Hello,

We run online order picking in supermarkets, in the aisles while customers are shopping. We need a self-driving order-picking robot that stays with a picker, takes our tote dollies along, and brings them to the back of the shop. We plan to put 50 a year into service. It should be a mid-priced machine: sound and repairable, with no luxury.

It has to take two of our dollies at once, with up to 85 kg on each. It should collect them by itself, and be able to leave one behind and keep the other. The decks are 600 x 400 mm (some measure 612 x 402), with the underside at 130 and the top at 175 above the floor. The castors are 240 apart along the short side and 380 along the long one. Each dolly carries three lidded totes of 600 x 400 x 330. You may drill the dollies, but we won't replace them. The tote being filled rides on the robot too, and is weighed as it fills, up to 30 kg. The picker also needs a screen, a barcode reader, and an emergency stop on either side.

With everything aboard it may be 1,400 long, 950 wide and 2,000 high. Empty, it must stay under 170 kg for our tail lifts. It should move at 1.2 m/s and last seven hours on a charge.

Floors are dry and level, with joints and thresholds up to 5 mm; no drive wheel may lose its grip on them. Fully loaded it must brake from full speed within 1 m, even if the power fails, and no stack may tip over. It must stop for people in its path, using safety-rated sensing. Please tell us plainly what it can't see. People will lean on it as well: allow for 200 N at 1.2 m height.

Kind regards

# The design

The load is 200 kg: 85 on each dolly and 30 on the scale. With a robot of about 150 kg and 7 kg of dollies, 357 kg has to start and stop. At 2 % rolling resistance that takes 357 x 9.81 x 0.02 = 70 N to keep moving, and 179 N more to gain speed at 0.5 m/s2. So about 250 N of thrust is the everyday case.

**Two dollies in line**

The dollies already have wheels, so I tow them. Lifting them would put their weight on my drive wheels, which I'd like, but it needs a lift that works under decks 130 high, and arms that carry 170 kg. A train behind the robot is simpler still, but dollies on four swivel castors swing out in every corner. I put them between two side arms, open at the rear.

Which way round? With the long side along the robot, the 405 mm nose, 50 mm of buffer and two decks come to 405 + 50 + 1,200 = 1,655, which is too long. With the long side across it is 405 + 50 + 800 = 1,255. The width is then 600 for the deck, 15 of play a side, two 3 mm guide strips and two arms of 100: 836. A 612 dolly keeps 9 a side. The arm tails fold in at 30°, so the mouth is 696 wide.

**Drives that don't fit the arms**

An arm is 95 wide inside. The wheel takes 40, and a servo with its reducer is 148 + 72 = 220 long. In line with the wheel, the two would need 260, which takes the robot well past 1,100 wide. So each motor lies crosswise at the back of the nose, and a toothed belt, HTD 8M and 20 wide, runs back to the wheel.

A 400 W servo gives 1.27 N m. Through a 10:1 planetary reducer and pulleys of 22 and 44 teeth, at 92 % efficiency, that is 1.27 x 20 x 0.92 = 23 N m at a 216 mm wheel. Two wheels push with 2 x 23 / 0.108 = 430 N continuously, against the 250 I need. The peak is limited to 50 N m, or 463 N a wheel. At 1.2 m/s the motor turns at 2,120 rpm of its 3,000. Each wheel runs on two 6205 bearings on a fixed stub axle.

**Five wheels on a real floor**

Two drive wheels and three castors on a rigid frame would leave a drive wheel hanging at the first threshold. Sprung drive wheels would cure that, but then the spring sets the grip, whatever the robot carries. I join each drive wheel to the castor behind it with a rocker. The pivot is 140 behind the axle and the castor's swivel 545, so the drive wheel takes (545 - 140) / 545 = 74 % of the rocker's load. With one castor under the nose, the frame rests on three points. A 5 mm step under one end tilts a rocker by about 0.5°, and it has 3° each way before its rubber stops.

The two 11 kg batteries stand in humps on the arms, 210 behind the pivots. There they press on the rockers with 855 / 645 = 1.33 times their weight and relieve the nose, which helps grip.

**Letting go of one dolly**

I screw an aluminium angle across each end of every dolly, 8 in from the edge. Where two dollies touch, their angles leave a gap of 16. One pair of 10 mm steel pawls drops into that gap and tows the front dolly. A second pair drops behind the rear dolly's front angle. Opening the second pair leaves the rear dolly behind and keeps the front one.

The pawls swing about shafts that lie along the arms, so the pull runs along the shaft and can't turn it. A hook on a crosswise shaft with the same 86 reach could see 463 x 0.086 = 40 N m at its motor. Mine needs only a 2 N m gearmotor, and a collar in the latch block takes the pull. Without power the motor's brake slips at 3 N m, or 35 N at the pawl's tip, so a hand can lift it.

**Stopping without toppling a stack**

Each motor has a 0.8 N m spring brake: 0.8 x 20 / 0.108 = 148 N a wheel, 296 N in all. At 357 kg that is 0.83 m/s2, and 1.2² / (2 x 0.83) = 0.87 m. A stronger brake would stop a light robot too hard. An empty stack has its weight about 520 up, is pushed by the buffers at 152, and stands on wheels about 95 ahead of its middle when they trail. It tips at 9.81 x 95 / (520 - 152) = 2.5 m/s2. Robot and one empty stack weigh about 163 kg, and the brakes slow them at 1.8 m/s2, a little more with gear drag. With 20 kg spread over its totes the stack tips at 2.0, and the brakes give 1.6. With those 20 kg in the top tote alone, its weight is about 810 up and it tips at 1.4. In normal driving I set the ramps to 1.0 m/s2, as 1.5 would tip that last stack. At 1.0 none of these stacks tips, and the robot still stops in 1.2² / (2 x 1.0) = 0.72 m, if the tyres hold 357 x 1.0 - 70 = 287 N.

The spring brakes can still tip a top-heavy stack, so a padded rail crosses behind the mast's legs, 28 ahead of the front stack's top tote. The worst case is one dolly with all 85 kg in the top tote: 98 kg with its weight about 935 up, slowed at 296 / 248 / 0.92 + 0.2 = 1.5 m/s2. It leans 1.5° and meets the rail with about 1 J. The rail is a strip of 5052, 40 x 8, folded into a U. At 18 N/mm it gives some 14 and takes about 250 N. Over its span of 679 that is 250 x 0.679 / 4 = 42 N m, and 99 MPa on a section modulus of 427 mm3.

**What the picker leans on**

The scale, screen and camera hang on a hoop of 35 x 2 stainless tube. A bent brace meets each leg at about 647 high. If all 200 N at 1,200 fall on one leg, it sees 200 x 553 = 111 N m there; on a section modulus of 1,620 mm3 that is 68 MPa. The scale's platter sits on two 50 kg load cells, with stop screws 0.5 under it against overload. The console has a stop button on each cheek.

**Making fifty**

At 50 a year no part earns a press tool or a mould. The frame is laser-cut and folded S235, 3 mm with a 2 mm skirt and 10 mm pivot pads, welded and powder coated. Its pivot bores are reamed in line after welding, since heat moves them. The covers are 2 mm 5052, bent in one direction only, so they can be rolled. Hubs and pulleys are turned and milled from 6061. The camera box and the belt shells are sintered PA12, because they combine walls, bosses and collars. Servos, reducers, castors, scanners, batteries and power gear are bought.

Mast cables run inside the tubes. Those in the arms pass through grommets, lie in a sheet duct beside each tyre, and have free loops at the rockers.

Assembly starts with the welded frame on trestles: cable mounts and latches from below, then each rocker, complete from the bench, on its 20 mm pin. Electrics, batteries, mast, scale, stack rail, console and covers follow. A belt is tensioned in place, with a key through a slot in the front web. Changing a belt or a tyre means lowering the rocker, as the skirt has no hatch. Motor guard, plugs, keeper and pin come off for that, so it can be repaired without cutting or welding.

**Against the brief**

- Size: met. 1,263 long with totes and the larger dollies, 847 wide over the charging flap, 1,802 high. The dollies stand out 39 behind the tails, so contact edges up to 39 + 137 = 176 deep keep it within 1,400.
- Mass: met on the estimate of 150 kg against 170, with the dollies' angles. The parts still to come must stay within the 20 kg between.
- Payload and speed: met by the drive's figures, 430 N and 1.2 m/s, if the tyres grip.
- Both dolly sizes: both fit, with 9 a side at worst. Latching the larger ones is to be tested: a front dolly of 402 moves the gap back by 2, which leaves 1 ahead of the front pawls instead of 3.
- Collecting and leaving dollies: to be tested, as a free dolly may roll away while the robot backs onto it. The pawls turn only at standstill, and a dolly touched at 0.3 m/s rolls on 0.3² / (2 x 0.2) = 0.23 m, so a slower touch, or something that holds the dolly, has to be worked out. The rear one always leaves first.
- Weighing to 30 kg: within the cells' range; accuracy to be tested.
- Screen, reader and two emergency stops: met. The reader hangs only 17 above the rim of a spare tote nested in the picking tote.
- Seven hours: to be tested. 2 x 25.6 V x 40 Ah = 2,048 Wh allows 290 W on average, and rolling at full speed takes 70 x 1.2 = 84 W at the wheels.
- Thresholds: met by the rockers' travel. Grip is to be tested, because the dollies put no weight on the drive wheels.
- Braking in 1 m: 0.87 m by calculation, if the drive wheels carry some 600 N between them at a friction of 0.5. That leaves only 0.13 m, or 0.1 s, for the brakes to close. To be tested.
- No stack tips: missed for a rear stack behind a front one that is lower or has a light top tote. With only its own top tote heavy, the spring brakes tip the rear stack. It then pushes a light tote at its lid, some 115 above the rail, and may turn it over the rail. What will hold such a rear stack has to be worked out. Evenly filled stacks are to be tested: with 20 kg aboard, gear drag and rolling resistance raise the brakes' 1.6 to 1.6 / 0.92 + 0.2 = 1.9 m/s2, close to the 2.0 that tips them. Heavy totes must go at the bottom. Someone will forget that, so the padded rail is there to catch a front stack of three; the catch is to be tested. A stack of two passes under the rail and is to be tested too: with 20 kg in its upper tote it tips at about 2.2 m/s2, and the brakes give 2.0.
- Leaning: the mast tube is strong enough, at 68 MPa against the 210 or so at which 304 yields. Tipping is to be tested, as one castor carries the nose and there are no anti-tip feet.
- People: missed in part. The three safety scanners look out about 250 above the floor, so they can miss someone lying down, and an arm or head that reaches into the path above them. Safety-rated cover up there has to be worked out. While it docks, at up to 0.3 m/s, the rear two also ignore the bay's mouth. The sonars lower on the skirt also stop the drives, but aren't safety rated, and there is no bumper. All three scanners must look out low enough to see a lying body, through slots in the frame whose height has to be worked out, as has the nose's strength with them. For docking, the rear scanners' fields must leave out only the dolly's outline, with a safety-rated contact edge on each tail for what lies lower. The edge must give by more than the stop takes, which is 0.3² / (2 x 1.0) = 0.045 m plus the delay. That delay, the edges' height beside the lower scanners, and how the fields follow a dolly as it nears have to be worked out.
- Staying with the picker and driving back alone: to be tested, with the mast's camera and a fourth scanner under the console.
- Cost: not costed, so a middling price isn't shown. The parts have to be priced for 50 a year.

One more point is open: brakes and safety encoders sit on the motor's side of the belt. A broken belt loses that wheel's brake, so a separate sensor counts pockets in each hub, and the safety controller stops the robot when the counts disagree. Fully loaded, the other brake alone takes 1.2² / (2 x 0.415) = 1.7 m, which is too long, so a brake on the wheel's side of the belt has to be worked out.

The model below has that sensor, but not yet the lower scanners, the cover above them, the new docking fields, the contact edges, the brakes on the wheels' side and a hold for a rear stack behind a front one that is lower or has a light top tote. I can't release it until all of them are in, as each keeps someone from being struck.

design.py (build123d, millimetres) builds the pieces and their assembly, and ends with product, the parts list, where each made piece names the folder of its shop programs. Its other words: bodies: what moves as one, the first standing still; joins: how the copies of a body hold; joints: a tree, each at 0 in the pose drawn; stops: copies that meet at the end of a range; couples: gears, screws, belts and cables; rolls: how it runs on the floor; cables: drawn only; order: each copy with the way it comes from, and how far; show: about six seconds of the product at work; along: threaded on before the wire is fixed; carries: the load of its use; yearly: how many are made in a year; spec: the ratings, loads, sizes and flows of such a product; drives: what moves each axis; tools: tool points with their payload. Part 1 of 5:

FILE: design.py
"""Store robot: a U-shaped differential-drive base that takes two tote dollies between its arms, with a scale over its nose and a hoop mast.
The nose points to -x, the drive axle is x = 0, and the robot's left is -y. Of two like copies, the first is the left one."""

import math
import re
from collections import defaultdict

from build123d import *


LEFT, RIGHT = SIDES = (-1, 1)
FRONT, REAR = ENDS = (-1, 1)
UP, DOWN, AHEAD, ASTERN = (0, 0, 1), (0, 0, -1), (-1, 0, 0), (1, 0, 0)
ON_BASE, UNDER_TOP = (Align.CENTER, Align.CENTER, Align.MIN), (Align.CENTER, Align.CENTER, Align.MAX)
CLEAR = {3: 3.4, 4: 4.5, 5: 5.5, 6: 6.6, 8: 9}  # clearance holes, ISO 273
CLINCH = {4: 5.4, 5: 6.4, 6: 8.7}  # holes for clinch nuts
WASHER, LARGE_WASHER = (6.4, 12, 1.6), (6.4, 18, 1.6)  # M6, ISO 7089 and ISO 7093
WELD_NUT, WELD_NUT_COLLAR, WELD_NUT_HOLE = (14, 6.5), (10.4, 0.9), 10.6  # DIN 929 M8, with the collar that centres it in its hole
THIN, SKIN, PLATE, HEAVY = 1.5, 2, 3, 8  # sheet thicknesses
LEAD = 0.5  # lead-in chamfers
EDGE_BREAK = 0.3  # on sheet that hands meet, and that is too large for the tumbler

# Body
NOSE_X, TAIL_X, HALF_WIDTH, CORNER_R = -590, 630, 418, 100
SKIRT_Z, DECK_Z, COVER_Z = 78, 238, 260  # the scanners look out between deck and cover
BAY_X, BAY_Y = -185, 318  # 630 between the guide strips, for dollies of 600 to 612
FLARE, FLARE_TURN = 60, 30  # each tail is folded in to the rail at a slant, and takes a dolly that stands 40 off centre
MOUTH_X, MOUTH_Y = TAIL_X - FLARE * math.cos(math.radians(FLARE_TURN)), BAY_Y + FLARE * math.sin(math.radians(FLARE_TURN))
HUMP_X, HUMP_Z, HUMP_R, SLOPE = 360, 250, 270, 15.6
SEAM_Y, SEAM, COVER_GAP = 340, 1, 0.3
SCAN_NOTCH = (100, 12)
VENT_X, VENT = -492, (100, 14)
ARM_IN, ARM_OUT = BAY_Y + PLATE, HALF_WIDTH - SKIN
FRONT_IN, DECK_END, UNDER_DECK = NOSE_X + SKIN, TAIL_X - 15, DECK_Z - PLATE
SONAR_Z, SONAR_PITCH, SONAR_D = 103, 26, 16
SONAR_FRONT_Y, SONAR_SIDE_X = (87, 261), (-428, 574)

# Frame
FLOOR_Z, BULKHEAD_X, BAFFLE_X, BAFFLE_TOP = 100, -300, -505, 286
FLOOR_TOP, RIB_Y, RIB_TOP, EAR = FLOOR_Z + PLATE, 56, 200, 12
BAFFLE_Y, BAFFLE_SCREW_Z = (RIB_Y + PLATE + BAY_Y) / 2, 252
WALL_IN, BAY_WALL_TOP, BAY_SCREW_Z, BAY_SCREW_Y = BAY_X - PLATE, 376, 356, (-240, 0, 240)
WEB_X, LANE_Y, LANE_Z = (-330, 166.5), 348, 212  # cables run along the arms in this lane
JOG_X, LANE_JOG = (185, 240), 46  # here the lane steps outboard, past the pawls
DUCT_X, DUCT_Z, DUCT_WIDTH, DUCT_SCREW_X, DUCT_SCREW_Z = (-100, 80), (198, 233), 36, (-80, 60), 220  # beside the tyre it lies in a duct
MOTOR_NOTCH, NOTCH_R = (-296, -196, 228), 10
TIE_X, TIE_BASE, TIE_SCREW = (-170, 325, 435), (30, 14, 5), 12
COVER_POST_X, COVER_POST_Y, FINGER_PITCH = -513, HALF_WIDTH - 10, 150
BATTERY_WAY, SONAR_WAY, WAY_D, PLUG_WAY_D, SMALL_WAY_D = (-255, 290), (-548, 134), 30, 16, 12
TAB_X, TAB_TURN, TAB_WIDTH, TAB_LEG, TAB_HOLE = (-140, 140), 50, 24, 30, 18
GUARD_SCREW_Z = 98
STRIP_X, STRIP_Z, STRIP, STRIP_SINK_D = (-178, 574), 144, (3, 20), 6.8
STRIP_SCREW_X = (*range(-165, 190, 115), *range(370, 570, 95))  # ahead of the latches, and behind them
BUFFER_Y, BUFFER_Z, BUFFER = 200, 152, (40, 50)
RELEASE_Z, RELEASE_WAY_D = 190, 50  # a finger reaches each brake's release lever from the bay

# Wheels
AXLE_Z, TYRE_D, RIM_D, DISH_D, WHEEL_Y, WHEEL_WIDTH = 108, 216, 188, 154, 363, 40
GUIDE_PITCH = 36
TYRE_BAND, TYRE_GRIP = 3, 0.1  # the tyre's steel band, and its least interference on the rim, which carries 1,000 N m
CASTOR_D, CASTOR_WIDTH, CASTOR_TRAIL, CASTOR_HEIGHT = 75, 32, 28, 100
FRONT_CASTOR_X, REAR_CASTOR_X, REAR_CASTOR_Y = -505, 545, 352
CASTOR_PLATE, CASTOR_HOLES, CASTOR_STEM, CASTOR_SHELF = (77, 67, 3), (60, 52), (10, 15), (-75, 24, 24, 10)
CASTOR_NOTCH, FLARE_NOTCH = (REAR_CASTOR_X - 60, TAIL_X, 118), 48  # in rail and flare: the castor swivels with its rocker fully up

# Rockers and drives
PIVOT_X, PIVOT_D, BUSH_D, BOSS_D, ROCK = 140, 20, 23, 35, 3
BUSH_FLANGE, BUSH_LENGTH, END_PLAY, PAD = 1.5, 20, 0.5, (50, 10)
BOSS_Y = ARM_IN + END_PLAY + BUSH_FLANGE
PACKER, PACKER_Z = (60, 70, 10), AXLE_Z + 14  # between pad and skirt; the pivot's reamer runs out under it
PAD_Y = ARM_OUT - PACKER[2]
BOSS_LENGTH = PAD_Y - PAD[1] - END_PLAY - BUSH_FLANGE - BOSS_Y
PIN_D, PIN_Y, PIN_LENGTH, PIN_SLOT, PULLER_THREAD = PIVOT_D - 0.05, BAY_Y - 8, 96, (3.4, 4), (12, 16)
KEEPER, KEEPER_PITCH = (56, 20), 32
KEEPER_Z = AXLE_Z - PIVOT_D / 2 + PIN_SLOT[1] - 0.5 - KEEPER[1] / 2
ROCKER_IN = ARM_IN + 3
ROCKER_OUT = ROCKER_IN + HEAVY
STOP_X, STOP_Y, STOP = (-130, 480), ROCKER_OUT, (20, 15)
BEARING_BORE, BEARING_D, BEARING_WIDTH, SPACER = 25, 52, 15, 4  # 6205-2RS
AXLE_FLANGE, AXLE_CIRCLE, SHOULDER_D, STUB_D = (60, 8), 46, 32, 12
SEAT_Z = WHEEL_Y - ROCKER_OUT  # along the axle, from the rocker's face
BEARING_SPAN = 2 * BEARING_WIDTH + SPACER
THREAD_Z, AXLE_END = (SEAT_Z + BEARING_SPAN + 1, SEAT_Z + BEARING_SPAN + 8), 82.5
HUB_STEP, HUB_BOSS_D, HUB_CIRCLE, HUB_NOSE_D, DISH_DEPTH, LIP_D, LIP = 2, 100, 84, 72, 16, 46, 3
BELT_PITCH, BELT_LENGTH, BELT_WIDTH, BELT_BACK, PITCH_LINE = 8, 760, 20, 2.6, 0.686  # HTD 8M
PINION_TEETH, PULLEY_TEETH, TOOTH_FACE, TOOTH_RING, RIM = 22, 44, 24, 5, 2
GROOVES = {PINION_TEETH: (3.54, 2.68, 11, 0.87), PULLEY_TEETH: (3.6, 2.63, 7, 1.02)}  # ISO 13050 H8M: depth, root radius, flank angle, tip radius
PINION_R, PULLEY_R = (n * BELT_PITCH / math.tau - PITCH_LINE for n in (PINION_TEETH, PULLEY_TEETH))
TEETH_Y = WHEEL_Y - HUB_STEP - TOOTH_FACE
PULLEY_RECESS, PULLEY_COUNTERBORE, PULLEY_FLANGE, SPIGOT_D = (64, 13), (11, 8), 4.5, BEARING_D - 0.06
PINION_HUB, PINION_FLANGE, SET_SCREW_Z = (30, 9), 4, 30.5
BELT_RUN = BELT_LENGTH - (PINION_TEETH + PULLEY_TEETH) * BELT_PITCH / 2
CENTRES = (BELT_RUN + math.sqrt(BELT_RUN**2 - 8 * (PULLEY_R - PINION_R) ** 2)) / 4
MOTOR_Z = 140
MOTOR_X = -round(math.sqrt(CENTRES**2 - (MOTOR_Z - AXLE_Z) ** 2), 1)
SERVO, SERVO_PILOT, SERVO_CIRCLE, SHAFT_D, KEY, KEY_LENGTH = 60, 50, 70, 14, 5, 60  # 60 mm servo flange; key DIN 6885
REDUCER_LENGTH, REDUCER_RATIO, REDUCER_FLANGE, MOTOR_LENGTH = 72, 10, (80, 12), 148
MOTOR_KEY_Z, MOTOR_KEY_LENGTH, RELEASE_LEVER = 8, 20, 102  # from the motor's face
TENSION, TENSION_PLATE_R, TENSION_EAR, TENSION_SCREW_Z = 6, 43, 57, 18  # the reducer's travel, and the plate that draws it
LUG, LUG_X, LUG_THREAD, TENSION_EAR_WIDTH = (24, 50), 67, (10, 13), 38  # ahead of the pinion
KEY_SLOT = (68, 20)  # in the front web: a hexagon key reaches the draw screw wherever the rocker stands
KEYWAY_TO = SHAFT_D / 2 + 2.3
BELT_SPAN, BELT_WAY = math.hypot(MOTOR_X, MOTOR_Z - AXLE_Z), Vector(-MOTOR_X, 0, AXLE_Z - MOTOR_Z).normalized()
SHELL_WALL, SHELL_R, SHELL_SCREW_X, SHELL_SCREW_Y = 2, (PULLEY_R + 7, 43), (-125, -190), 12
SHELL_RELIEF = 20  # from the pinion's axis to where the shell's wall comes down on the rocker
ENCODER_Y, ENCODER_COLLAR, SUN_SCREW_Z = 374, 8, -58
PULSE_R, PULSES, PULSE_POCKET, PULSE_GAP, PULSE_SCREW_PITCH = 78, 12, (20, 12), 1.5, 28  # pockets in the hub, wider than the wheel sensor that counts them

# Dolly latches
LATCH_Y, LATCH_Z, LATCH_TURN = 343, 160, 70
PAWL_T, PAWL_HUB_R, PAWL_REACH, PAWL_ARM, PAWL_RAKE, PAWL_R = 10, 18, 86, (26, 48), 12, 4  # the arm's edges lie this far over the shaft
PAWL_BEVEL, BEVEL_FROM = (3, 5), 30
LATCH_BORE, LATCH_SHAFT_D, LATCH_PIN_D, LATCH_PIN_WALL, PAWL_PIN_LENGTH, STOP_PIN_LENGTH = 16, 15.9, 6, 1.1, 35, 40
CATCH, CATCH_LENGTH, CATCH_INSET, CATCH_PLAY = (20, 40, 4), 584, 8, 4  # an angle across each end of a dolly's deck: foot, upstand, wall
CATCH_SCREW_X, CATCH_SCREW_Y = 12, (-235, 0, 235)
# Along a latch's shaft, from its block's face toward the pawl
BLOCK_X, BLOCK_WIDTH, BLOCK_LENGTH, BLOCK_SCREW_Z = (-16, LATCH_Y - ARM_IN), 32, 58, (-9, -37)
COLLAR_D, COLLAR_LENGTH, COLLAR_Z, COLLAR_PLAY = 26, 12, -23, 0.4
PAWL_Z, LATCH_SHAFT_END, COUPLING = 12, -55, (5.2, 10)  # the slot that the motor's shaft slides in: width and depth
ACTUATOR_D, ACTUATOR_LENGTH, ACTUATOR_FLANGE, ACTUATOR_PITCH, ACTUATOR_SHAFT = 28, 90, 3, 25, (8, 11, 5)  # its shaft: diameter, length, across the flats

# Mast
MAST_X, MAST_Y, MAST_TOP, MAST_D, MAST_WALL, MAST_R = -285, 360, 1762, 35, 2, 160
BRACE_X, BRACE_D, BRACE_KNEE, BRACE_RISE, BRACE_END = -485, 32, 516, 34, 6
FOOT_X, FOOT_WIDTH, FOOT_T, FOOT_BOLT_X, FOOT_BOLT_PITCH, FOOT_WAY_D = (-508, -226), 70, 6, (-440, -243), 46, 28
FOOT_TOP = DECK_Z + FOOT_T
RIVET_D, RIVET_FLANGE = 9, 1.5  # M6 rivet nuts
LEG_FACE, SHIM = MAST_Y - MAST_D / 2 - RIVET_FLANGE, 1.5  # the rivet nuts' heads; shims take up what the welded hoop strays
SPAN = LEG_FACE - SHIM  # half the width of scale, stack rail and console
STACK_RAIL_X, STACK_RAIL_Z, STACK_RAIL_BOLT_Z = (-300, -155), (1022, 1062), (1030, 1054)  # between the mapping scanner's view and the ledge
STACK_PAD = (10, 560, 36)  # ends 10 ahead of the front stack's lids
BRACE_FLANGE = RIVET_FLANGE + (MAST_D - BRACE_D) / 2

# Console
CONSOLE_X, CONSOLE_Z, CONSOLE_LIP = -310, (1090, 1388), 22
CONSOLE_MID = sum(CONSOLE_Z) / 2
BACK_X, BACK_R, BACK_ARC, BACK_FLAT = -380, 175, 54, 10
SCREEN_Y, SCREEN_Z, SCREEN = -201, 1230, (113, 207)
BUTTON_X, BUTTON_D, STOP_BUTTON_Z, BUTTON_Z = -241, 22.3, 1280, (1216, 1175)
CHEEK_T, BUTTON_NOTCH = 6, (3.2, 24.1)  # panel and key notch of IEC 60947-5-1
CHEEK_SLOT = (6, 58)
CHEEK_Y, CONSOLE_BOLT_Z, CONSOLE_WAY_D, LIP_SCREW_X, BACK_SCREW_TURN = SPAN - CHEEK_T / 2, (1130, 1350), 20, -296, (-42, 0, 42)
SCANNER_WAY_D, LIP_MOUTH = 18, 7
SCREEN_STUDS = (129, 180)
LEDGE_X, LEDGE_Z, LEDGE_HEIGHT = (-342, -262), 1066, 22
SHELF_X, SHELF_Y, SHELF_Z, SHELF_HEIGHT = (-488, -204), (34, LEG_FACE - PLATE), 932, 52
BRACKET_X, BRACKET_FOOT_X, BRACKET_Z = (-460, -215), (-330, -255), 860
BRACKET_T, BRACKET_REACH, TONGUE, SHELF_BOLT_Z, SHELF_WAY_Z = 6, 120, 36, (816, 904), 882
READER_X, READER_Y, READER, READER_PITCH = -270, 72, (84, 60, 58), 50
CROWN, CROWN_WALL, CROWN_R, WINDOW = (150, 145, 80), 3, 4, (104, 56, 3)
CROWN_BOSSES, PEG_D, SADDLE_STRIP, SQUEEZE = (128, 64), 6, (10, 2), 0.2
CAMERA_AT, CAMERA_TILT, CAMERA, CAMERA_PITCH, STRAP_PITCH = (-40, 0, 4), 15, (90, 25, 25), 45, 104

# Scale
PAN_X, PAN_Z, PAN_LENGTH, PAN_HEIGHT, PAN_BOLT_Z = -396, 408, 364, 48, 428
TARE_X, TARE_Z = -348, 433
CELL, CELL_Y, CELL_HOLES, CELL_SPACER = (30, 130, 22), 265, (15, 106), 24
PLATTER, OVERLOAD_GAP, PAN_WAY_Z, SUMMING_BOX = (350, 570), 0.5, 444, (40, 60, 20)  # the stops bear from 600 N a cell, which is safe to 735
OVERLOAD, OVERLOAD_LENGTH = (270, 550), 45
TOTE_STOP_T, TOTE_STOP_LEG, TOTE_PLAY, TOTE_STOP_SCREWS = 6, 50, 1.5, (200, 554)
CELL_Z = PAN_Z + 2 * PLATE
PLATTER_Z = CELL_Z + CELL[2] + PLATE + HEAVY
FIXED_Y, LIVE_Y = (CELL_Y + s * CELL_HOLES[1] / 2 for s in (1, -1))

# Sensors and electrics
FRONT_SCANNER_X, FRONT_SCANNER_Z, FRONT_SCANNER, FRONT_SCANNER_HOLES = -520, 115, (106, 102, 152), (73, 60)
SCANNER_BACK, SCANNER_FOOT, SCANNER_FOOT_HOLES = FRONT_SCANNER_X + FRONT_SCANNER[0] / 2, 38, (26, 70)
REAR_SCANNER_X, REAR_SCANNER_Y, REAR_SCANNER_Z, SMALL_SCANNER, SMALL_SCANNER_PITCH = 596, 378, 186, (60, 48, 86), 40
HANGER_X, HANGER_WIDTH, HANGER_SCREW_X, HANGER_PITCH = (528, 561, 620), 54, 540, 32  # its flange's end, its upright, its shelf's end
BATTERY_X, BATTERY_Z, BATTERY, BATTERY_HOLES = 350, COVER_Z - COVER_GAP, (310, 84, 190), (270, 110)
TRAY_X, TRAY_Y, TRAY, TRAY_HOLES, MOUNT = -403, 185, (190, 240), (168, 226), (15, 15)
TRAY_Z = FLOOR_TOP + MOUNT[1]
TRAY_TOP = TRAY_Z + PLATE
DIN_X, DIN_LENGTH, DIN_HEIGHT, SHORT_DIN_X, SHORT_DIN_LENGTH = -43, 238, 7.5, -371, 112  # EN 60715, 35 x 7.5
CONTACTOR_X, CONTACTOR_Y, CONTACTOR_PITCH = 50, (-52, 52), 56
BOARD, BOARD_Y, BOARD_HOLES, BOARD_T, STANDOFF = (132, 90), -38, (122, 80), 1.6, 10
BOARD_ROW, PLUG_PITCH = (-11.5, 24), 11.5  # the row of sockets, from the board's middle
BOARD_SOCKETS = ["left sonars", "24 V", "right sonars", "tare", "load cell", "speaker", "computer", "dolly sensor", "CAN"]
WIDE_SOCKETS = {"safety": (52, 8), "right latches": (54, 23), "left latches": (46, 37)}
COMPUTER_SOCKETS = ["12 V", "safety", "antenna", "camera", "reader", "board", "fan", "screen", "mapping scanner"]
COMPUTER, COMPUTER_Y, COMPUTER_HOLES, COMPUTER_PLUG_Y, COMPUTER_PITCH = (110, 74, 36), 54, (100, 64), -24, 10
SINK, SINK_Y, FAN, FAN_PITCH = (86, 46), 10, (50, 50, 15), 40
DRIVER, DRIVER_Y, DRIVER_Z, DRIVER_HOLES = (140, 80, 32), 190, 290, (130, 60)
SPEAKER_PITCH = 76
INLET_X, INLET_Z, INLET_D, INLET_PITCH, INLET_DEPTH = (-456, -384), 196, 38, 54, 36
RAIL_WAYS = [BATTERY_WAY, SONAR_WAY, *[(x, INLET_Z) for x in INLET_X]]

# Load
TOTE, TOTE_BASE, TOTE_WALL, TOTE_COLLAR, TOTE_STEPS, LID_T = (396, 596, 330), (336, 536), 2.5, 80, (82, 168), 5
DOLLY, DOLLY_Z, DOLLY_WHEEL_D, DOLLY_WHEELS = (400, 600, 45), 175, 80, (240, 380)
DOLLY_X = [BAY_X + BUFFER[1] + k * DOLLY[0] for k in (0.5, 1.5)]
# Both pairs of pawls shut where the dollies meet: the front pair between their catches, the rear pair behind the rear dolly's
JOINT_X = sum(DOLLY_X) / 2
PAWL_X = {FRONT: JOINT_X, REAR: JOINT_X + CATCH_INSET + CATCH[2] + CATCH_PLAY + PAWL_T / 2}
BLOCK_FACE_X = {end: PAWL_X[end] + end * PAWL_Z for end in ENDS}
PAWL_WAY_X, PAWL_WAY_Z, PAWL_WAY_Y = [PAWL_X[end] + end * (PAWL_T / 2 + 3) for end in ENDS], (138, 252), 371  # they swing through rail, deck and battery shelf

COS, SIN = math.cos(math.radians(SLOPE)), math.sin(math.radians(SLOPE))
SLOPE_PLANE = Plane((HUMP_X - HUMP_R * SIN, 0, HUMP_Z + HUMP_R * COS), x_dir=(COS, 0, SIN), z_dir=(-SIN, 0, COS))
CAMERA_PLANE = Plane(CAMERA_AT, x_dir=(0, 1, 0), z_dir=(math.cos(math.radians(CAMERA_TILT)), 0, math.sin(math.radians(CAMERA_TILT))))


# ---------------------------------------------------------------- helpers

def at(point, z_dir=UP, x_dir=None):
    return Location(Plane(point, x_dir=x_dir, z_dir=z_dir))


def outboard(side, x, y, z, x_dir=UP):
    """A place on that side, with its z pointing away from the robot's middle."""
    return at((x, side * y, z), (0, side, 0), x_dir)


def inboard(side, x, y, z):
    return at((x, side * y, z), (0, -side, 0), UP)


def grid(length, width, x=0, y=0):
    return [(x + i * length / 2, y + j * width / 2) for i in (-1, 1) for j in (-1, 1)]


def polar(r, degrees, x=0, y=0):
    return (x + r * math.cos(math.radians(degrees)), y + r * math.sin(math.radians(degrees)))


def ring(d, count, start=0, x=0, y=0):
    return [polar(d / 2, start + 360 * k / count, x, y) for k in range(count)]


def holes(points, d):
    """Round holes in the sketch that is open."""
    with Locations(*points):
        Circle(d / 2, mode=Mode.SUBTRACT)


def patch(x0, x1, y0, y1, r=0, mode=Mode.ADD):
    """A rectangle by its limits, in the sketch that is open."""
    with Locations(((x0 + x1) / 2, (y0 + y1) / 2)):
        if r:
            RectangleRounded(abs(x1 - x0), abs(y1 - y0), r, mode=mode)
        else:
            Rectangle(abs(x1 - x0), abs(y1 - y0), mode=mode)


def bores(places, d, depth):
    """Holes from these places down their z, in the part that is open."""
    with Locations(*places):
        Cylinder(d / 2, depth, align=UNDER_TOP, mode=Mode.SUBTRACT)


def lead_in(part, *diameters):
    """Chamfers both mouths of the reamed holes with these diameters, in the part that is open."""
    chamfer(part.edges().filter_by(GeomType.CIRCLE).filter_by(lambda e: e.is_closed and round(2 * e.radius, 2) in diameters), LEAD)


def break_edges(part, t, edge):
    """Breaks the cut edges on both faces of the sheet that is open; with no edge it stays as cut. Round holes stay sharp, as clinch nuts need."""
    if edge:
        cut = part.faces().filter_by(lambda f: 2 * f.area < t * sum(e.length for e in f.edges()))
        rims = set((part.faces() - cut).edges())
        chamfer(cut.edges().filter_by(lambda e: e in rims and not e.is_closed), edge)


def section(points):
    """Half a section for revolving about z, from (radius, height) points."""
    with BuildSketch(Plane.XZ) as half:
        Polygon(*points, align=None)
    return half.sketch


def bend_r(t):
    return 4 if t == PLATE else t


def bent(plane, points, t, radii=None):
    """The section of folded sheet: one face runs through the points, and the metal lies to their left."""
    face = [Vector(*p) for p in points]
    ways = [(b - a).normalized() for a, b in zip(face, face[1:])]
    lefts = [Vector(-w.Y, w.X) for w in ways]
    mitres = [lefts[0], *((a + b) / (1 + a.dot(b)) for a, b in zip(lefts, lefts[1:])), lefts[-1]]
    back = [p + m * t for p, m in zip(face, mitres)]
    with BuildSketch(plane) as fold:
        Polygon(*face, *back[::-1], align=None)
        for k, r in enumerate(radii or [bend_r(t)] * (len(face) - 2), 1):
            outer, inner = (face[k], back[k]) if ways[k - 1].cross(ways[k]).Z > 0 else (back[k], face[k])
            fillet(fold.vertices().sort_by_distance(inner)[0], r)
            fillet(fold.vertices().sort_by_distance(outer)[0], r + t)
    return fold.sketch


def pan(length, width, height, t):
    """Sheet with four walls folded up; two of them wrap round the corners and butt on the others."""
    relief, wing, x, y = bend_r(t) + 2 * t, 9 * t, length / 2, width / 2  # a relief under each corner
    with BuildPart() as part:
        extrude(bent(Plane.XZ, [(-x, relief), (-x, 0), (x, 0), (x, relief)], t), amount=y - relief, both=True)
        extrude(bent(Plane.YZ, [(-y, height), (-y, 0), (y, 0), (y, height)], t), amount=x - wing - SEAM / 2, both=True)
        Box(length - 2 * relief, width - 2 * relief, t, align=ON_BASE)
        for s in SIDES:
            extrude(bent(Plane.XY.offset(relief), [(s * (x - wing), -s * y), (s * x, -s * y), (s * x, s * y), (s * (x - wing), s * y)], t), amount=height - relief)
    return part.part


def slope_z(x, under=0):
    """Height of the covers' slope, or of a face that far under it."""
    return HUMP_Z + (HUMP_R - under) / COS + (x - HUMP_X) * SIN / COS


def up_slope(x):
    return (x - SLOPE_PLANE.origin.X) / COS


def hump(x0, under):
    """The side view of the covers from x0 back, that far under their outside."""
    r = HUMP_R - under
    with BuildSketch() as side:
        with BuildLine():
            crest, tail = polar(r, 90 + SLOPE, HUMP_X, HUMP_Z), (HUMP_X + math.sqrt(r**2 - (COVER_Z - HUMP_Z) ** 2), COVER_Z)
            Polyline(crest, (x0, slope_z(x0, under)), (x0, COVER_Z), tail)
            RadiusArc(tail, crest, -r)
        make_face()
    return side.sketch


def cover_plan(x1):
    """The covers' outline on their slope, from the nose back to x1."""
    corner = up_slope(NOSE_X + CORNER_R)
    with BuildSketch() as plan:
        patch(corner, up_slope(x1), -HALF_WIDTH, HALF_WIDTH)
        patch(up_slope(NOSE_X), corner, CORNER_R - HALF_WIDTH, HALF_WIDTH - CORNER_R)
        with Locations(*[(corner, s * (HALF_WIDTH - CORNER_R)) for s in SIDES]):
            Ellipse(CORNER_R / COS, CORNER_R)
    return plan.sketch


def tab_places(side):
    """Where a side cover's tabs meet its underside: z points out through the cover, y away from the rail."""
    spots = [((x, slope_z(x, SKIN)), (-SIN, COS)) for x in TAB_X]
    spots.append((polar(HUMP_R - SKIN - COVER_GAP, 90 - TAB_TURN, HUMP_X, HUMP_Z), polar(1, 90 - TAB_TURN)))
    return [at((x, side * ARM_IN, z), (nx, 0, nz), (side * nz, 0, -side * nx)) for (x, z), (nx, nz) in spots]


TAB_SCREWS = [(p.X, p.Z) for p in ((place * Pos(0, 0, -TAB_HOLE)).position for place in tab_places(RIGHT))]
GUIDE_SCREWS = grid(GUIDE_PITCH, GUIDE_PITCH, 0, AXLE_Z)
KEEPER_STUDS = [(PIVOT_X + s * KEEPER_PITCH / 2, KEEPER_Z) for s in SIDES]
BLOCK_SCREWS = {end: [(BLOCK_FACE_X[end] - end * z, LATCH_Z) for z in BLOCK_SCREW_Z] for end in ENDS}
HANGER_SCREWS = [(HANGER_SCREW_X, REAR_SCANNER_Y + s * HANGER_PITCH / 2) for s in SIDES]
DUCT_SCREWS = [(x, DUCT_SCREW_Z) for x in DUCT_SCREW_X]
TIES = [(x, LANE_Y - 1 + LANE_JOG * (x > JOG_X[1])) for x in TIE_X]
CATCH_AT = [Pos(end * (DOLLY[0] / 2 - CATCH_INSET), 0, DOLLY_Z) * Rot(0, 0, 90 + 90 * end) for end in ENDS]
CATCH_SCREWS = [catch * Pos(CATCH_SCREW_X, y, 0) for catch in CATCH_AT for y in CATCH_SCREW_Y]
BATTERY_SCREWS = grid(*BATTERY_HOLES, BATTERY_X, BATTERY_Z + BATTERY[2] / 2)
FLARE_IN = polar(SKIN, 90 + FLARE_TURN, MOUTH_X, BAY_Y)  # where the flare's inner face meets the rail
FOOT_BOLTS = [(x, MAST_Y + s * FOOT_BOLT_PITCH / 2) for x in FOOT_BOLT_X for s in SIDES]
AXLE_SCREWS = ring(AXLE_CIRCLE, 4, 45, 0, AXLE_Z)
SHELL_SCREWS = [(x * BELT_WAY.X - s * SHELL_SCREW_Y * BELT_WAY.Z, AXLE_Z + x * BELT_WAY.Z + s * SHELL_SCREW_Y * BELT_WAY.X) for x in SHELL_SCREW_X for s in SIDES]
REDUCER_SCREWS, MOTOR_SCREWS = (ring(SERVO_CIRCLE, 4, turn, MOTOR_X, MOTOR_Z) for turn in (0, 45))
MOTOR_FACE_Y = ROCKER_IN - REDUCER_LENGTH
RELEASE_WAYS = [(s * (MOTOR_FACE_Y - RELEASE_LEVER), RELEASE_Z) for s in SIDES]
PULSE_SCREWS = [(PULSE_R, AXLE_Z + s * PULSE_SCREW_PITCH / 2) for s in SIDES]
TRAY_MOUNTS = {s: grid(*TRAY_HOLES, TRAY_X, s * TRAY_Y) for s in SIDES}
SCANNER_FOOT_SCREWS = [(SCANNER_BACK + SCANNER_FOOT_HOLES[0], s * SCANNER_FOOT_HOLES[1] / 2) for s in SIDES]
SCANNER_SCREWS = grid(*FRONT_SCANNER_HOLES, 0, FRONT_SCANNER_Z + 55)
SHORT_DIN_SCREWS = [(SHORT_DIN_X + s * (SHORT_DIN_LENGTH / 2 - 6), 0) for s in SIDES]
FLOOR_SCREWS = TRAY_MOUNTS[LEFT] + TRAY_MOUNTS[RIGHT] + SHORT_DIN_SCREWS
DIN_SCREWS = [(DIN_X, s * (DIN_LENGTH / 2 - 6)) for s in SIDES]
CONTACTOR_SCREWS = [(CONTACTOR_X, y + s * CONTACTOR_PITCH / 2) for y in CONTACTOR_Y for s in SIDES]
DRIVER_SCREWS = [p for s in SIDES for p in grid(*DRIVER_HOLES, s * DRIVER_Y, DRIVER_Z)]
SPEAKER_SCREWS = [(s * SPEAKER_PITCH / 2, DRIVER_Z) for s in SIDES]
INLET_SCREWS = [(x, INLET_Z + s * INLET_PITCH / 2) for x in INLET_X for s in SIDES]
BOARD_POSTS = grid(*BOARD_HOLES) + [(0, s * BOARD_HOLES[1] / 2) for s in SIDES]
CARD_POSTS = [(x, BOARD_Y + y) for x, y in BOARD_POSTS] + grid(*COMPUTER_HOLES, 0, COMPUTER_Y)
CELL_SCREWS = {y: [(e * CELL_HOLES[0] / 2, s * y) for s in SIDES for e in SIDES] for y in (FIXED_Y, LIVE_Y)}
STUDS = grid(*SCREEN_STUDS, SCREEN_Y, SCREEN_Z)
RIVETS = [(s, z) for s in SIDES for z in (PAN_BOLT_Z, *STACK_RAIL_BOLT_Z, *CONSOLE_BOLT_Z)] + [(RIGHT, z) for z in SHELF_BOLT_Z]
HOOP_HOLES = [(inboard(s, MAST_X, MAST_Y - MAST_D / 2, z), RIVET_D) for s, z in RIVETS]
HOOP_HOLES += [(inboard(s, MAST_X, MAST_Y - MAST_D / 2, z), d) for s, z, d in ((LEFT, CONSOLE_MID, CONSOLE_WAY_D), (RIGHT, CONSOLE_MID, CONSOLE_WAY_D), (LEFT, PAN_WAY_Z, PLUG_WAY_D), (RIGHT, SHELF_WAY_Z, CONSOLE_WAY_D))]
HOOP_HOLES += [(at((MAST_X - MAST_D / 2, 0, MAST_TOP), AHEAD), PLUG_WAY_D), (at((MAST_X + MAST_D / 2, 0, MAST_TOP), ASTERN), PEG_D)]


def back_screw_places(r):
    """Round the console's back, at that radius, in the plane y = 0."""
    return [at((x, 0, z), (x - BACK_X, 0, z - CONSOLE_MID)) for x, z in (polar(r, turn, BACK_X, CONSOLE_MID) for turn in BACK_SCREW_TURN)]


# ---------------------------------------------------------------- frame: one weldment, powder coated

def make_skirt(edge=EDGE_BREAK):
    """One strip, from the bay's mouth round tail, nose and tail."""
    half = [(MOUTH_X, BAY_Y), (TAIL_X, MOUTH_Y), (TAIL_X, HALF_WIDTH), (NOSE_X, HALF_WIDTH)]
    with BuildPart() as part:
        plan, radii = half + [(x, -y) for x, y in half[::-1]], [SKIN, SKIN, CORNER_R - SKIN]
        extrude(bent(Plane.XY.offset(SKIRT_Z), plan, SKIN, radii + radii[::-1]), amount=DECK_Z - SKIRT_Z)
        with BuildSketch(Plane.YZ.offset(NOSE_X)):
            patch(-SCAN_NOTCH[0] / 2, SCAN_NOTCH[0] / 2, DECK_Z - SCAN_NOTCH[1], DECK_Z + SCAN_NOTCH[1], 5)
        extrude(amount=SKIN, mode=Mode.SUBTRACT)
        for side in SIDES:
            bores([at((NOSE_X, side * y + s * SONAR_PITCH / 2, SONAR_Z), AHEAD) for y in SONAR_FRONT_Y for s in SIDES], SONAR_D + 0.8, SKIN)
            bores([outboard(side, x + s * SONAR_PITCH / 2, HALF_WIDTH, SONAR_Z) for x in SONAR_SIDE_X for s in SIDES], SONAR_D + 0.8, SKIN)
            bores([outboard(side, x, HALF_WIDTH, z) for x, z in GUIDE_SCREWS], CLEAR[6], SKIN)  # a size up, so that the guide is set to the axle
            with BuildSketch(Plane((MOUTH_X, side * BAY_Y, 0), x_dir=(*polar(1, side * FLARE_TURN), 0), z_dir=(*polar(1, side * FLARE_TURN - 90), 0))):
                patch(-FLARE_NOTCH, FLARE_NOTCH, 0, CASTOR_NOTCH[2], NOTCH_R)
            extrude(amount=SKIN + 1, both=True, mode=Mode.SUBTRACT)
        bores([outboard(RIGHT, x, HALF_WIDTH, INLET_Z) for x in INLET_X], INLET_D + 0.5, SKIN)  # isolator and charging socket
        bores([outboard(RIGHT, x, HALF_WIDTH, z) for x, z in INLET_SCREWS], CLINCH[4], SKIN)
        break_edges(part, SKIN, edge)
    return part.part


def make_rail(edge=EDGE_BREAK):
    """The frame's main beam, and the side wall of the bay."""
    with BuildPart() as part:
        with BuildSketch(Plane.XZ):
            add(hump(BAFFLE_X, SKIN + COVER_GAP))
            patch(FRONT_IN, FLARE_IN[0], SKIRT_Z, DECK_Z)
            patch(BAFFLE_X, REAR_SCANNER_X - 40, DECK_Z, COVER_Z)
            for x0, x1, top in (MOTOR_NOTCH, CASTOR_NOTCH):
                patch(x0, x1, 0, top, NOTCH_R, Mode.SUBTRACT)
            patch(*PAWL_WAY_X, *PAWL_WAY_Z, 2, Mode.SUBTRACT)
            holes(RAIL_WAYS, WAY_D)
            holes([(PIVOT_X, AXLE_Z)], PIVOT_D)
            holes(DUCT_SCREWS + BLOCK_SCREWS[FRONT] + BLOCK_SCREWS[REAR], CLEAR[5])
            holes(TAB_SCREWS + BATTERY_SCREWS, CLEAR[6])  # a size up for the cover's tabs
            holes([(x, STRIP_Z) for x in STRIP_SCREW_X], 3)
            holes(KEEPER_STUDS, 5)
        extrude(amount=PLATE / 2, both=True)
        break_edges(part, PLATE, edge)
        lead_in(part, PIVOT_D)
    return part.part


def make_arm_deck(edge=EDGE_BREAK):
    with BuildPart() as part:
        with BuildSketch() as plan:
            patch(FRONT_IN, DECK_END, 0, ARM_OUT)
            fillet(plan.vertices().sort_by_distance((FRONT_IN, ARM_OUT))[0], CORNER_R - SKIN + 0.5)
            patch(NOSE_X, TAIL_X, 0, ARM_IN, mode=Mode.SUBTRACT)
            Polygon(FLARE_IN, (TAIL_X, BAY_Y), polar(FLARE, FLARE_TURN, *FLARE_IN), align=None, mode=Mode.SUBTRACT)
            half = SMALL_SCANNER[0] / 2 + 2
            patch(REAR_SCANNER_X - half, TAIL_X + half, REAR_SCANNER_Y - half, HALF_WIDTH + half, 2, Mode.SUBTRACT)
            patch(*PAWL_WAY_X, 0, PAWL_WAY_Y, 6, Mode.SUBTRACT)
            holes([(MAST_X, MAST_Y)], FOOT_WAY_D + 4)
            holes(FOOT_BOLTS, WELD_NUT_HOLE)
            holes(HANGER_SCREWS, CLEAR[5])
            holes([(x + TIE_SCREW, y) for x, y in TIES], 4)
            holes([(x, STOP_Y) for x in STOP_X], CLINCH[6])
        extrude(amount=PLATE / 2, both=True)
        break_edges(part, PLATE, edge)
    return part.part


def web():
    """Ties skirt, deck and rail together."""
    with BuildSketch(Plane.YZ) as plate:
        patch(ARM_IN, ARM_OUT, SKIRT_Z + 4, UNDER_DECK)
        holes([(LANE_Y, LANE_Z)], WAY_D)
    return plate.sketch


def make_front_web():
    with BuildPart() as part:
        extrude(web(), amount=PLATE / 2, both=True)
        with BuildSketch(Plane.YZ):
            with Locations((ROCKER_OUT + TENSION_SCREW_Z, MOTOR_Z)):
                SlotOverall(*KEY_SLOT, rotation=90)
        extrude(amount=PLATE, both=True, mode=Mode.SUBTRACT)
    return part.part


def make_arm_web():
    """The rocker and the front latch's motor pass through its notch."""
    with BuildPart() as part:
        extrude(web(), amount=PLATE / 2, both=True)
        with BuildSketch(Plane.YZ):
            patch(BAY_Y - 10, LATCH_Y + ACTUATOR_D / 2 + 5, 0, LATCH_Z + ACTUATOR_D / 2 + 6, 4)
        extrude(amount=PLATE, both=True, mode=Mode.SUBTRACT)
    return part.part


def make_floor():
    """The nose's floor, with the bulkhead to the motors folded up from it; the bulkhead's ears reach the arms' decks."""
    top, foot = BAY_Y - EAR, BAY_Y - EAR - (DECK_Z - RIB_TOP)
    with BuildPart() as part:
        extrude(bent(Plane.XZ, [(FRONT_IN, FLOOR_Z), (BULKHEAD_X, FLOOR_Z), (BULKHEAD_X, DECK_Z)], PLATE), amount=BAY_Y, both=True)
        with BuildSketch(Plane.YZ.offset(BULKHEAD_X)):
            Polygon((-foot, RIB_TOP), (foot, RIB_TOP), (top, DECK_Z), (-top, DECK_Z), align=None)
        extrude(amount=-PLATE, mode=Mode.SUBTRACT)
        with BuildSketch(Plane.XY.offset(FLOOR_Z)):
            with Locations(*[(FRONT_IN, s * y) for y in SONAR_FRONT_Y for s in SIDES]):
                RectangleRounded(44, 52, 3)
        extrude(amount=PLATE, mode=Mode.SUBTRACT)
        for points, d in ((grid(*CASTOR_HOLES, FRONT_CASTOR_X), CLINCH[6]), (SCANNER_FOOT_SCREWS, CLINCH[5]), (FLOOR_SCREWS, CLINCH[4])):
            bores([(x, y, FLOOR_TOP) for x, y in points], d, PLATE)
    return part.part


def make_floor_rib():
    back, step = BULKHEAD_X - PLATE, BAFFLE_X + 50
    with BuildPart() as part:
        with BuildSketch(Plane.XZ):
            Polygon((FRONT_IN, FLOOR_TOP), (back - 6, FLOOR_TOP), (back, FLOOR_TOP + 6), (back, RIB_TOP), (step + 20, RIB_TOP), (step, slope_z(step, SKIN + COVER_GAP)),
                    (BAFFLE_X, slope_z(BAFFLE_X, SKIN + COVER_GAP)), (BAFFLE_X, DECK_Z), (FRONT_IN, DECK_Z), align=None)
        extrude(amount=PLATE / 2, both=True)
    return part.part


def make_nose_deck():
    """Closes the scanners' slot in front of the electrics."""
    with BuildPart() as part:
        extrude(bent(Plane.XZ, [(FRONT_IN, UNDER_DECK), (BAFFLE_X + PLATE, UNDER_DECK), (BAFFLE_X + PLATE, BAFFLE_TOP)], PLATE), amount=BAY_Y - BAFFLE_Y, both=True)
        bores([at((BAFFLE_X, 0, BAFFLE_SCREW_Z), AHEAD)], CLINCH[5], PLATE)
    return part.part


def make_bay_wall(edge=EDGE_BREAK):
    """The bay's front wall, and the servo drivers' heat spreader."""
    with BuildPart() as part:
        with BuildSketch(Plane.YZ):
            patch(-BAY_Y, BAY_Y, SKIRT_Z, BAY_WALL_TOP)
            holes([(y, GUARD_SCREW_Z) for y in BAY_SCREW_Y], CLEAR[5])
            holes([(0, BUFFER_Z)], 12.5)
            holes([(y, BAY_SCREW_Z) for y in BAY_SCREW_Y], CLEAR[6])
            holes([(s * BUFFER_Y, BUFFER_Z) for s in SIDES], WELD_NUT_HOLE)
            holes(DRIVER_SCREWS + SPEAKER_SCREWS, CLINCH[4])
            holes(RELEASE_WAYS, RELEASE_WAY_D)
        extrude(amount=-PLATE)
        break_edges(part, PLATE, edge)
    return part.part


def make_cover_post():
    """Stands under the seam at the nose's corner, and bears both covers."""
    with BuildPart() as part:
        with BuildSketch(Plane.YZ):
            patch(ARM_IN, COVER_POST_Y, DECK_Z, round(slope_z(COVER_POST_X, SKIN + COVER_GAP), 1))
        extrude(amount=PLATE / 2, both=True)
    return part.part


def make_battery_shelf():
    """Its two fingers bear the side cover's cheek."""
    with BuildPart() as part:
        extrude(bent(Plane.YZ, [(BATTERY[1] + 4, 0), (0, 0), (0, DECK_Z - BATTERY_Z)], PLATE), amount=BATTERY[0] / 2, both=True)
        with BuildSketch():
            for x in (-FINGER_PITCH / 2, FINGER_PITCH / 2):
                patch(x - TAB_WIDTH / 2, x + TAB_WIDTH / 2, BATTERY[1], HALF_WIDTH - ARM_IN - 0.5, 2)
        extrude(amount=-PLATE)
        with BuildSketch(Plane.XZ):  # for the pawls, in either arm
            for s in SIDES:
                patch(*[s * (x - BATTERY_X) for x in PAWL_WAY_X], *[z - BATTERY_Z for z in PAWL_WAY_Z], 2)
        extrude(amount=-2 * PLATE, mode=Mode.SUBTRACT)
    return part.part


def make_pivot_pad():
    """A post welded to deck, web and packer, that carries the pivot pin's outer end; x is up."""
    with BuildPart() as part:
        with BuildSketch():
            patch(-PAD[0] / 2, UNDER_DECK - AXLE_Z, -PAD[0] / 2, PAD[0] / 2, 4)
            holes([(0, 0)], PIVOT_D)
        extrude(amount=PAD[1])
        lead_in(part, PIVOT_D)
    return part.part


def make_pivot_packer():
    """Passes the pad's load to the skirt, and stands out ahead of the pad for a fillet weld; x is up."""
    with BuildPart() as part:
        with BuildSketch():
            patch(0, PACKER[1], -PACKER[0] / 2, PACKER[0] / 2, 4)
        extrude(amount=PACKER[2])
    return part.part


# ---------------------------------------------------------------- covers: band and cheek are welded, and the seam is ground flush

COVER_STEP_X = WALL_IN - 6


def cover_band(side, edge):
    """The top of a side cover: a slope that is rolled over the hump."""
    with BuildPart() as part:
        with BuildSketch(SLOPE_PLANE):
            add(cover_plan(SLOPE_PLANE.origin.X))
            patch(up_slope(NOSE_X) - 1, 0, -HALF_WIDTH, BAY_Y, mode=Mode.SUBTRACT)
            patch(up_slope(NOSE_X) - 1, up_slope(COVER_STEP_X), 0, SEAM_Y, mode=Mode.SUBTRACT)
            for x, d in ((MAST_X, MAST_D), (BRACE_X, BRACE_D)):  # open to the seam, so that the cover comes off past the mast
                with Locations((up_slope(x), MAST_Y - d)):
                    SlotCenterToCenter(2 * d, d + 4, rotation=90, mode=Mode.SUBTRACT)
        extrude(amount=-SKIN)
        with BuildSketch(Plane(SLOPE_PLANE.origin, x_dir=(0, 1, 0), z_dir=SLOPE_PLANE.x_dir)):
            patch(BAY_Y, HALF_WIDTH, -SKIN, 0)
        revolve(axis=Axis((HUMP_X, 0, HUMP_Z), (0, 1, 0)), revolution_arc=90 + SLOPE - math.degrees(math.asin((COVER_Z - HUMP_Z) / HUMP_R)))
        break_edges(part, SKIN, edge)
        if side == LEFT:
            mirror(about=Plane.XZ, mode=Mode.REPLACE)
    return part.part


def make_cover_band_left(edge=EDGE_BREAK):
    return cover_band(LEFT, edge)


def make_cover_band_right(edge=EDGE_BREAK):
    return cover_band(RIGHT, edge)


def cover_cheek(side, edge):
    """The outer face of a side cover, rolled round the nose's corner."""
    with BuildPart() as blank:
        with BuildSketch(Plane.XZ):
            add(hump(NOSE_X, SKIN + 0.1))
        extrude(amount=-HALF_WIDTH)
        with BuildSketch():
            patch(NOSE_X, TAIL_X + 2 * CORNER_R, 0, HALF_WIDTH, CORNER_R)
            patch(NOSE_X, TAIL_X + 2 * CORNER_R, 0, SEAM_Y + 2, mode=Mode.SUBTRACT)
        extrude(amount=HUMP_Z + HUMP_R, mode=Mode.INTERSECT)
    outside = [f for f in blank.faces() if f.normal_at().Y > 0.1]
    with BuildPart() as part:
        thicken(outside, amount=-SKIN)
        if edge:  # round the outer face and along the foot; the inner upper edge lies under the band
            flat, rolled = (set(f.edges()) for f in part.faces() if f.normal_at().Y > 0.1)
            foot = part.faces().sort_by(Axis.Z)[0].edges().filter_by(lambda e: e.length > 2 * SKIN)
            chamfer(part.edges().filter_by(lambda e: e in flat ^ rolled or e in foot), edge)
        if side == LEFT:
            mirror(about=Plane.XZ, mode=Mode.REPLACE)
    return part.part


def make_cover_cheek_left(edge=EDGE_BREAK):
    return cover_cheek(LEFT, edge)


def make_cover_cheek_right(edge=EDGE_BREAK):
    return cover_cheek(RIGHT, edge)


def make_cover_tab():
    with BuildPart() as part:
        extrude(bent(Plane.YZ, [(TAB_LEG, 0), (0, 0), (0, -TAB_LEG)], SKIN), amount=TAB_WIDTH / 2, both=True)
        bores([at((0, SKIN, -TAB_HOLE), (0, 1, 0))], CLINCH[5], SKIN)
    return part.part


def make_nose_cover(edge=EDGE_BREAK):
    """Draws out forward under the scale."""
    with BuildPart() as part:
        with BuildSketch(SLOPE_PLANE):
            add(cover_plan(COVER_STEP_X - SEAM))
            patch(up_slope(NOSE_X), 0, SEAM - SEAM_Y, SEAM_Y - SEAM, mode=Mode.INTERSECT)
            with Locations((up_slope(VENT_X), 0)):
                SlotOverall(*VENT, rotation=90, mode=Mode.SUBTRACT)
        extrude(amount=-SKIN)
        extrude(bent(Plane.XZ, [(WALL_IN, BAY_SCREW_Z - 10), *[(x, slope_z(x)) for x in (WALL_IN, WALL_IN - 30)]], SKIN), amount=BAY_Y - 1, both=True)
        bores([at((WALL_IN, y, BAY_SCREW_Z), ASTERN) for y in BAY_SCREW_Y], CLINCH[5], SKIN)
        break_edges(part, SKIN, edge)
    return part.part


def make_nose_tab():
    with BuildPart() as part:
        extrude(bent(Plane.XZ, [(BAFFLE_X, BAFFLE_SCREW_Z - 9), *[(x, slope_z(x, SKIN)) for x in (BAFFLE_X, BAFFLE_X - TAB_LEG)]], SKIN), amount=TAB_WIDTH / 2, both=True)
        bores([at((BAFFLE_X, 0, BAFFLE_SCREW_Z), ASTERN)], CLEAR[6], SKIN)
    return part.part


def make_motor_guard(edge=EDGE_BREAK):
    front, top = BULKHEAD_X + 2, GUARD_SCREW_Z + 12
    with BuildPart() as part:
        extrude(bent(Plane.XZ, [(front, top), (front, SKIRT_Z), (WALL_IN, SKIRT_Z), (WALL_IN, top)], SKIN), amount=BAY_Y - 14, both=True)
        bores([at((WALL_IN, y, GUARD_SCREW_Z), ASTERN) for y in BAY_SCREW_Y], CLINCH[5], SKIN)
        break_edges(part, SKIN, edge)
    return part.part


def make_guide_strip():
    """Keeps the dollies off the rail; its rear end carries the flare on."""
    thick, high = STRIP
    mitre = thick / 2 / math.tan(math.radians(FLARE_TURN))
    with BuildPart() as part:
        with BuildSketch():
            Polygon((STRIP_X[0], -thick / 2), (STRIP_X[1] - mitre, -thick / 2), (STRIP_X[1] + mitre, thick / 2), (STRIP_X[0], thick / 2), align=None)
        extrude(amount=high / 2, both=True)
        with Locations(*[at((x, -thick / 2, 0), (0, -1, 0)) for x in STRIP_SCREW_X]):
            CounterSinkHole(CLEAR[3] / 2, STRIP_SINK_D / 2, counter_sink_angle=90)
    return part.part


def make_cable_duct():
    """Carries the lane past the wheel, and walls it off from the tyre. The cables are laid in before it is screwed to the rail."""
    low, high = DUCT_Z
    with BuildPart() as part:
        extrude(bent(Plane.YZ, [(0, high), (0, low), (DUCT_WIDTH, low), (DUCT_WIDTH, high)], SKIN), amount=(DUCT_X[1] - DUCT_X[0]) / 2, both=True)
        bores([at((x - sum(DUCT_X) / 2, SKIN, z), (0, 1, 0)) for x, z in DUCT_SCREWS], CLINCH[5], SKIN)
    return part.part


# ---------------------------------------------------------------- rockers: each joins a drive wheel to the castor behind it

def horn_z(x):
    """A horn meets its rubber stop when the rocker has turned through its range."""
    return round(UNDER_DECK - STOP[1] - (abs(x - PIVOT_X) + 6) * math.sin(math.radians(ROCK)), 1)

def make_rocker_plate(edge=EDGE_BREAK):
    (front, rear), low, tail, top = STOP_X, SKIRT_Z + 4, REAR_CASTOR_X + CASTOR_SHELF[1] + 6, CASTOR_HEIGHT + 16
    head, nose, waist, saddle, back = TENSION_PLATE_R + 1, MOTOR_X - LUG_X - 10, 124, 136, 150  # waist and saddle pass under the latches
    with BuildPart() as part:
        with BuildSketch(Plane.XZ) as side:
            Polygon((nose, MOTOR_Z - 20), (MOTOR_X - head, MOTOR_Z - head), (MOTOR_X + head, MOTOR_Z - head), (front, low), (-60, low), (-25, AXLE_Z - 36), (25, AXLE_Z - 36), (60, low),
                    (REAR_CASTOR_X - 60, low), (REAR_CASTOR_X - 35, CASTOR_HEIGHT), (tail, CASTOR_HEIGHT), (tail, top), (rear + 40, top), (rear + 16, waist + 16),
                    (rear + 11, horn_z(rear)), (rear - 11, horn_z(rear)), (rear - 16, waist), (PIVOT_X + 70, waist), (PIVOT_X + 40, saddle), (PIVOT_X - 50, saddle), (PIVOT_X - 80, back),
                    (front + 35, back), (front + 11, horn_z(front)), (front - 11, horn_z(front)), (front - 25, MOTOR_Z + head), (MOTOR_X - head, MOTOR_Z + head), (nose, MOTOR_Z + 20), align=None)
            fillet(side.vertices(), 6)
            with Locations((MOTOR_X, MOTOR_Z)):  # the reducer slides here to tension the belt
                SlotCenterToCenter(TENSION, SERVO_PILOT + 0.3, mode=Mode.SUBTRACT)
                SlotCenterToCenter(SERVO_CIRCLE + TENSION, 5.8, mode=Mode.SUBTRACT)
            with Locations(*REDUCER_SCREWS[1::2]):
                SlotCenterToCenter(TENSION, 5.8, mode=Mode.SUBTRACT)
            holes([(0, AXLE_Z)], BEARING_BORE)
            holes([(PIVOT_X, AXLE_Z)], BOSS_D + 0.3)
            holes(AXLE_SCREWS, 6)
            holes(SHELL_SCREWS + PULSE_SCREWS, 4)
        extrude(amount=HEAVY / 2, both=True)
        break_edges(part, HEAVY, edge)
        lead_in(part, BEARING_BORE)
    return part.part


def make_tension_lug():
    """Stands on the rocker ahead of the pinion. It takes the belt's draw screw, and on its end the encoder's torque arm."""
    with BuildPart() as part:
        with BuildSketch(Plane.YZ) as side:
            patch(-LUG[0] / 2, LUG[0] / 2, 0, LUG[1])
            fillet(side.vertices().group_by(Axis.Y)[-1], 4)
            holes([(0, TENSION_SCREW_Z)], CLEAR[5])
        extrude(amount=HEAVY / 2, both=True)
        bores([(0, 0, LUG[1])], 4, LUG_THREAD[0])
    return part.part


def make_tension_plate():
    """Carries the nuts for the reducer's screws, whose heads lie inboard, clear of the belt's shell. The draw screw pulls at its ear, so the belt's tension doesn't rest on friction."""
    with BuildPart() as part:
        extrude(bent(Plane.XZ, [(SERVO_CIRCLE / 2, 0), (TENSION_EAR, 0), (TENSION_EAR, TENSION_SCREW_Z + 9)], PLATE), amount=TENSION_EAR_WIDTH / 2, both=True)
        Cylinder(TENSION_PLATE_R, PLATE, align=ON_BASE)
        bores([(0, 0, PLATE)], SHAFT_D + 8, PLATE)
        bores([(x, y, PLATE) for x, y in ring(SERVO_CIRCLE, 4)], CLINCH[5], PLATE)
        bores([at((TENSION_EAR, 0, TENSION_SCREW_Z), ASTERN)], CLINCH[5], PLATE)
    return part.part


def sleeve(bore, d, length, edge=LEAD):
    """A turned tube with its four edges broken."""
    with BuildPart() as part:
        Cylinder(d / 2, length, align=ON_BASE)
        Hole(bore / 2)
        chamfer(part.edges().filter_by(GeomType.CIRCLE), edge)
    return part.part


def make_pivot_boss():
    return sleeve(BUSH_D, BOSS_D, BOSS_LENGTH)


def make_castor_shelf():
    front, rear, side, thick = CASTOR_SHELF
    with BuildPart() as part:
        with BuildSketch():
            patch(front, rear, ROCKER_OUT - REAR_CASTOR_Y, side, 3)
            holes([(0, 0)], CASTOR_STEM[0])
        extrude(amount=thick / 2, both=True)
    return part.part


def make_pivot_pin():
    with BuildPart() as part:
        Cylinder(PIN_D / 2, PIN_LENGTH, align=ON_BASE)
        chamfer(part.edges().filter_by(GeomType.CIRCLE), 1)
        with Locations((-PIVOT_D / 2, 0, BAY_Y - PIN_Y + 0.1)):  # for the keeper
            Box(2 * PIN_SLOT[1], PIVOT_D, PIN_SLOT[0], align=UNDER_TOP, mode=Mode.SUBTRACT)
        bores([at((0, 0, 0), DOWN)], 6, PULLER_THREAD[0])  # for a puller
    return part.part


def make_pin_keeper():
    with BuildPart() as part:
        with BuildSketch():
            RectangleRounded(*KEEPER, 3)
            holes([(s * KEEPER_PITCH / 2, 0) for s in SIDES], CLEAR[5])
        extrude(amount=PLATE)
    return part.part


GUIDE, GUIDE_SLOT = GUIDE_PITCH + 16, (STUB_D + 1, 10)


def make_axle_guide():
    """Backs the axle's outer end against blows from a kerb; x is up."""
    with BuildPart() as part:
        with BuildSketch():
            RectangleRounded(GUIDE, GUIDE, 4)
            with Locations((GUIDE_SLOT[1] - GUIDE / 2, 0)):
                SlotCenterToCenter(GUIDE, GUIDE_SLOT[0], mode=Mode.SUBTRACT)
            with Locations((-GUIDE / 2, 0)):  # lead-in
                RegularPolygon(GUIDE_SLOT[0] / 2 + 2, 4, mode=Mode.SUBTRACT)
            holes(grid(GUIDE_PITCH, GUIDE_PITCH), 5)
        extrude(amount=HEAVY)
    return part.part


# Turned sections, as (radius, height) from the inboard end outward
AXLE_PILOT = [(0, 1 - HEAVY), (BEARING_BORE / 2 - 0.02 - LEAD, 1 - HEAVY), (BEARING_BORE / 2 - 0.02, 1 + LEAD - HEAVY), (BEARING_BORE / 2 - 0.02, 0), (AXLE_FLANGE[0] / 2 - LEAD, 0), (AXLE_FLANGE[0] / 2, LEAD)]
AXLE_JOURNAL = [(AXLE_FLANGE[0] / 2, AXLE_FLANGE[1] - LEAD), (AXLE_FLANGE[0] / 2 - LEAD, AXLE_FLANGE[1]), (SHOULDER_D / 2, AXLE_FLANGE[1]), (SHOULDER_D / 2, SEAT_Z - LEAD), (SHOULDER_D / 2 - LEAD, SEAT_Z),
                (BEARING_BORE / 2, SEAT_Z), (BEARING_BORE / 2, THREAD_Z[1] - 1), (BEARING_BORE / 2 - 1, THREAD_Z[1]), (STUB_D / 2, THREAD_Z[1]), (STUB_D / 2, AXLE_END - 1), (STUB_D / 2 - 1, AXLE_END), (0, AXLE_END)]
RELIEF_D, RELIEF = 22.7, 3


def make_wheel_axle():
    """A fixed stub axle: two 6205 bearings, and an M25 x 1.5 thread for a KM5 nut."""
    with BuildPart() as part:
        revolve(section(AXLE_PILOT + AXLE_JOURNAL), Axis.Z)
        with BuildSketch(Plane.XZ):
            patch(RELIEF_D / 2, BEARING_BORE, THREAD_Z[0] - RELIEF, THREAD_Z[0])
        revolve(axis=Axis.Z, mode=Mode.SUBTRACT)
        bores([(x, y, AXLE_FLANGE[1]) for x, y in ring(AXLE_CIRCLE, 4, 45)], CLEAR[6], AXLE_FLANGE[1])
    return part.part


HUB_LENGTH, HUB_SEAT, HUB_THREAD = HUB_STEP + WHEEL_WIDTH, HUB_STEP + BEARING_SPAN, (15, 19)
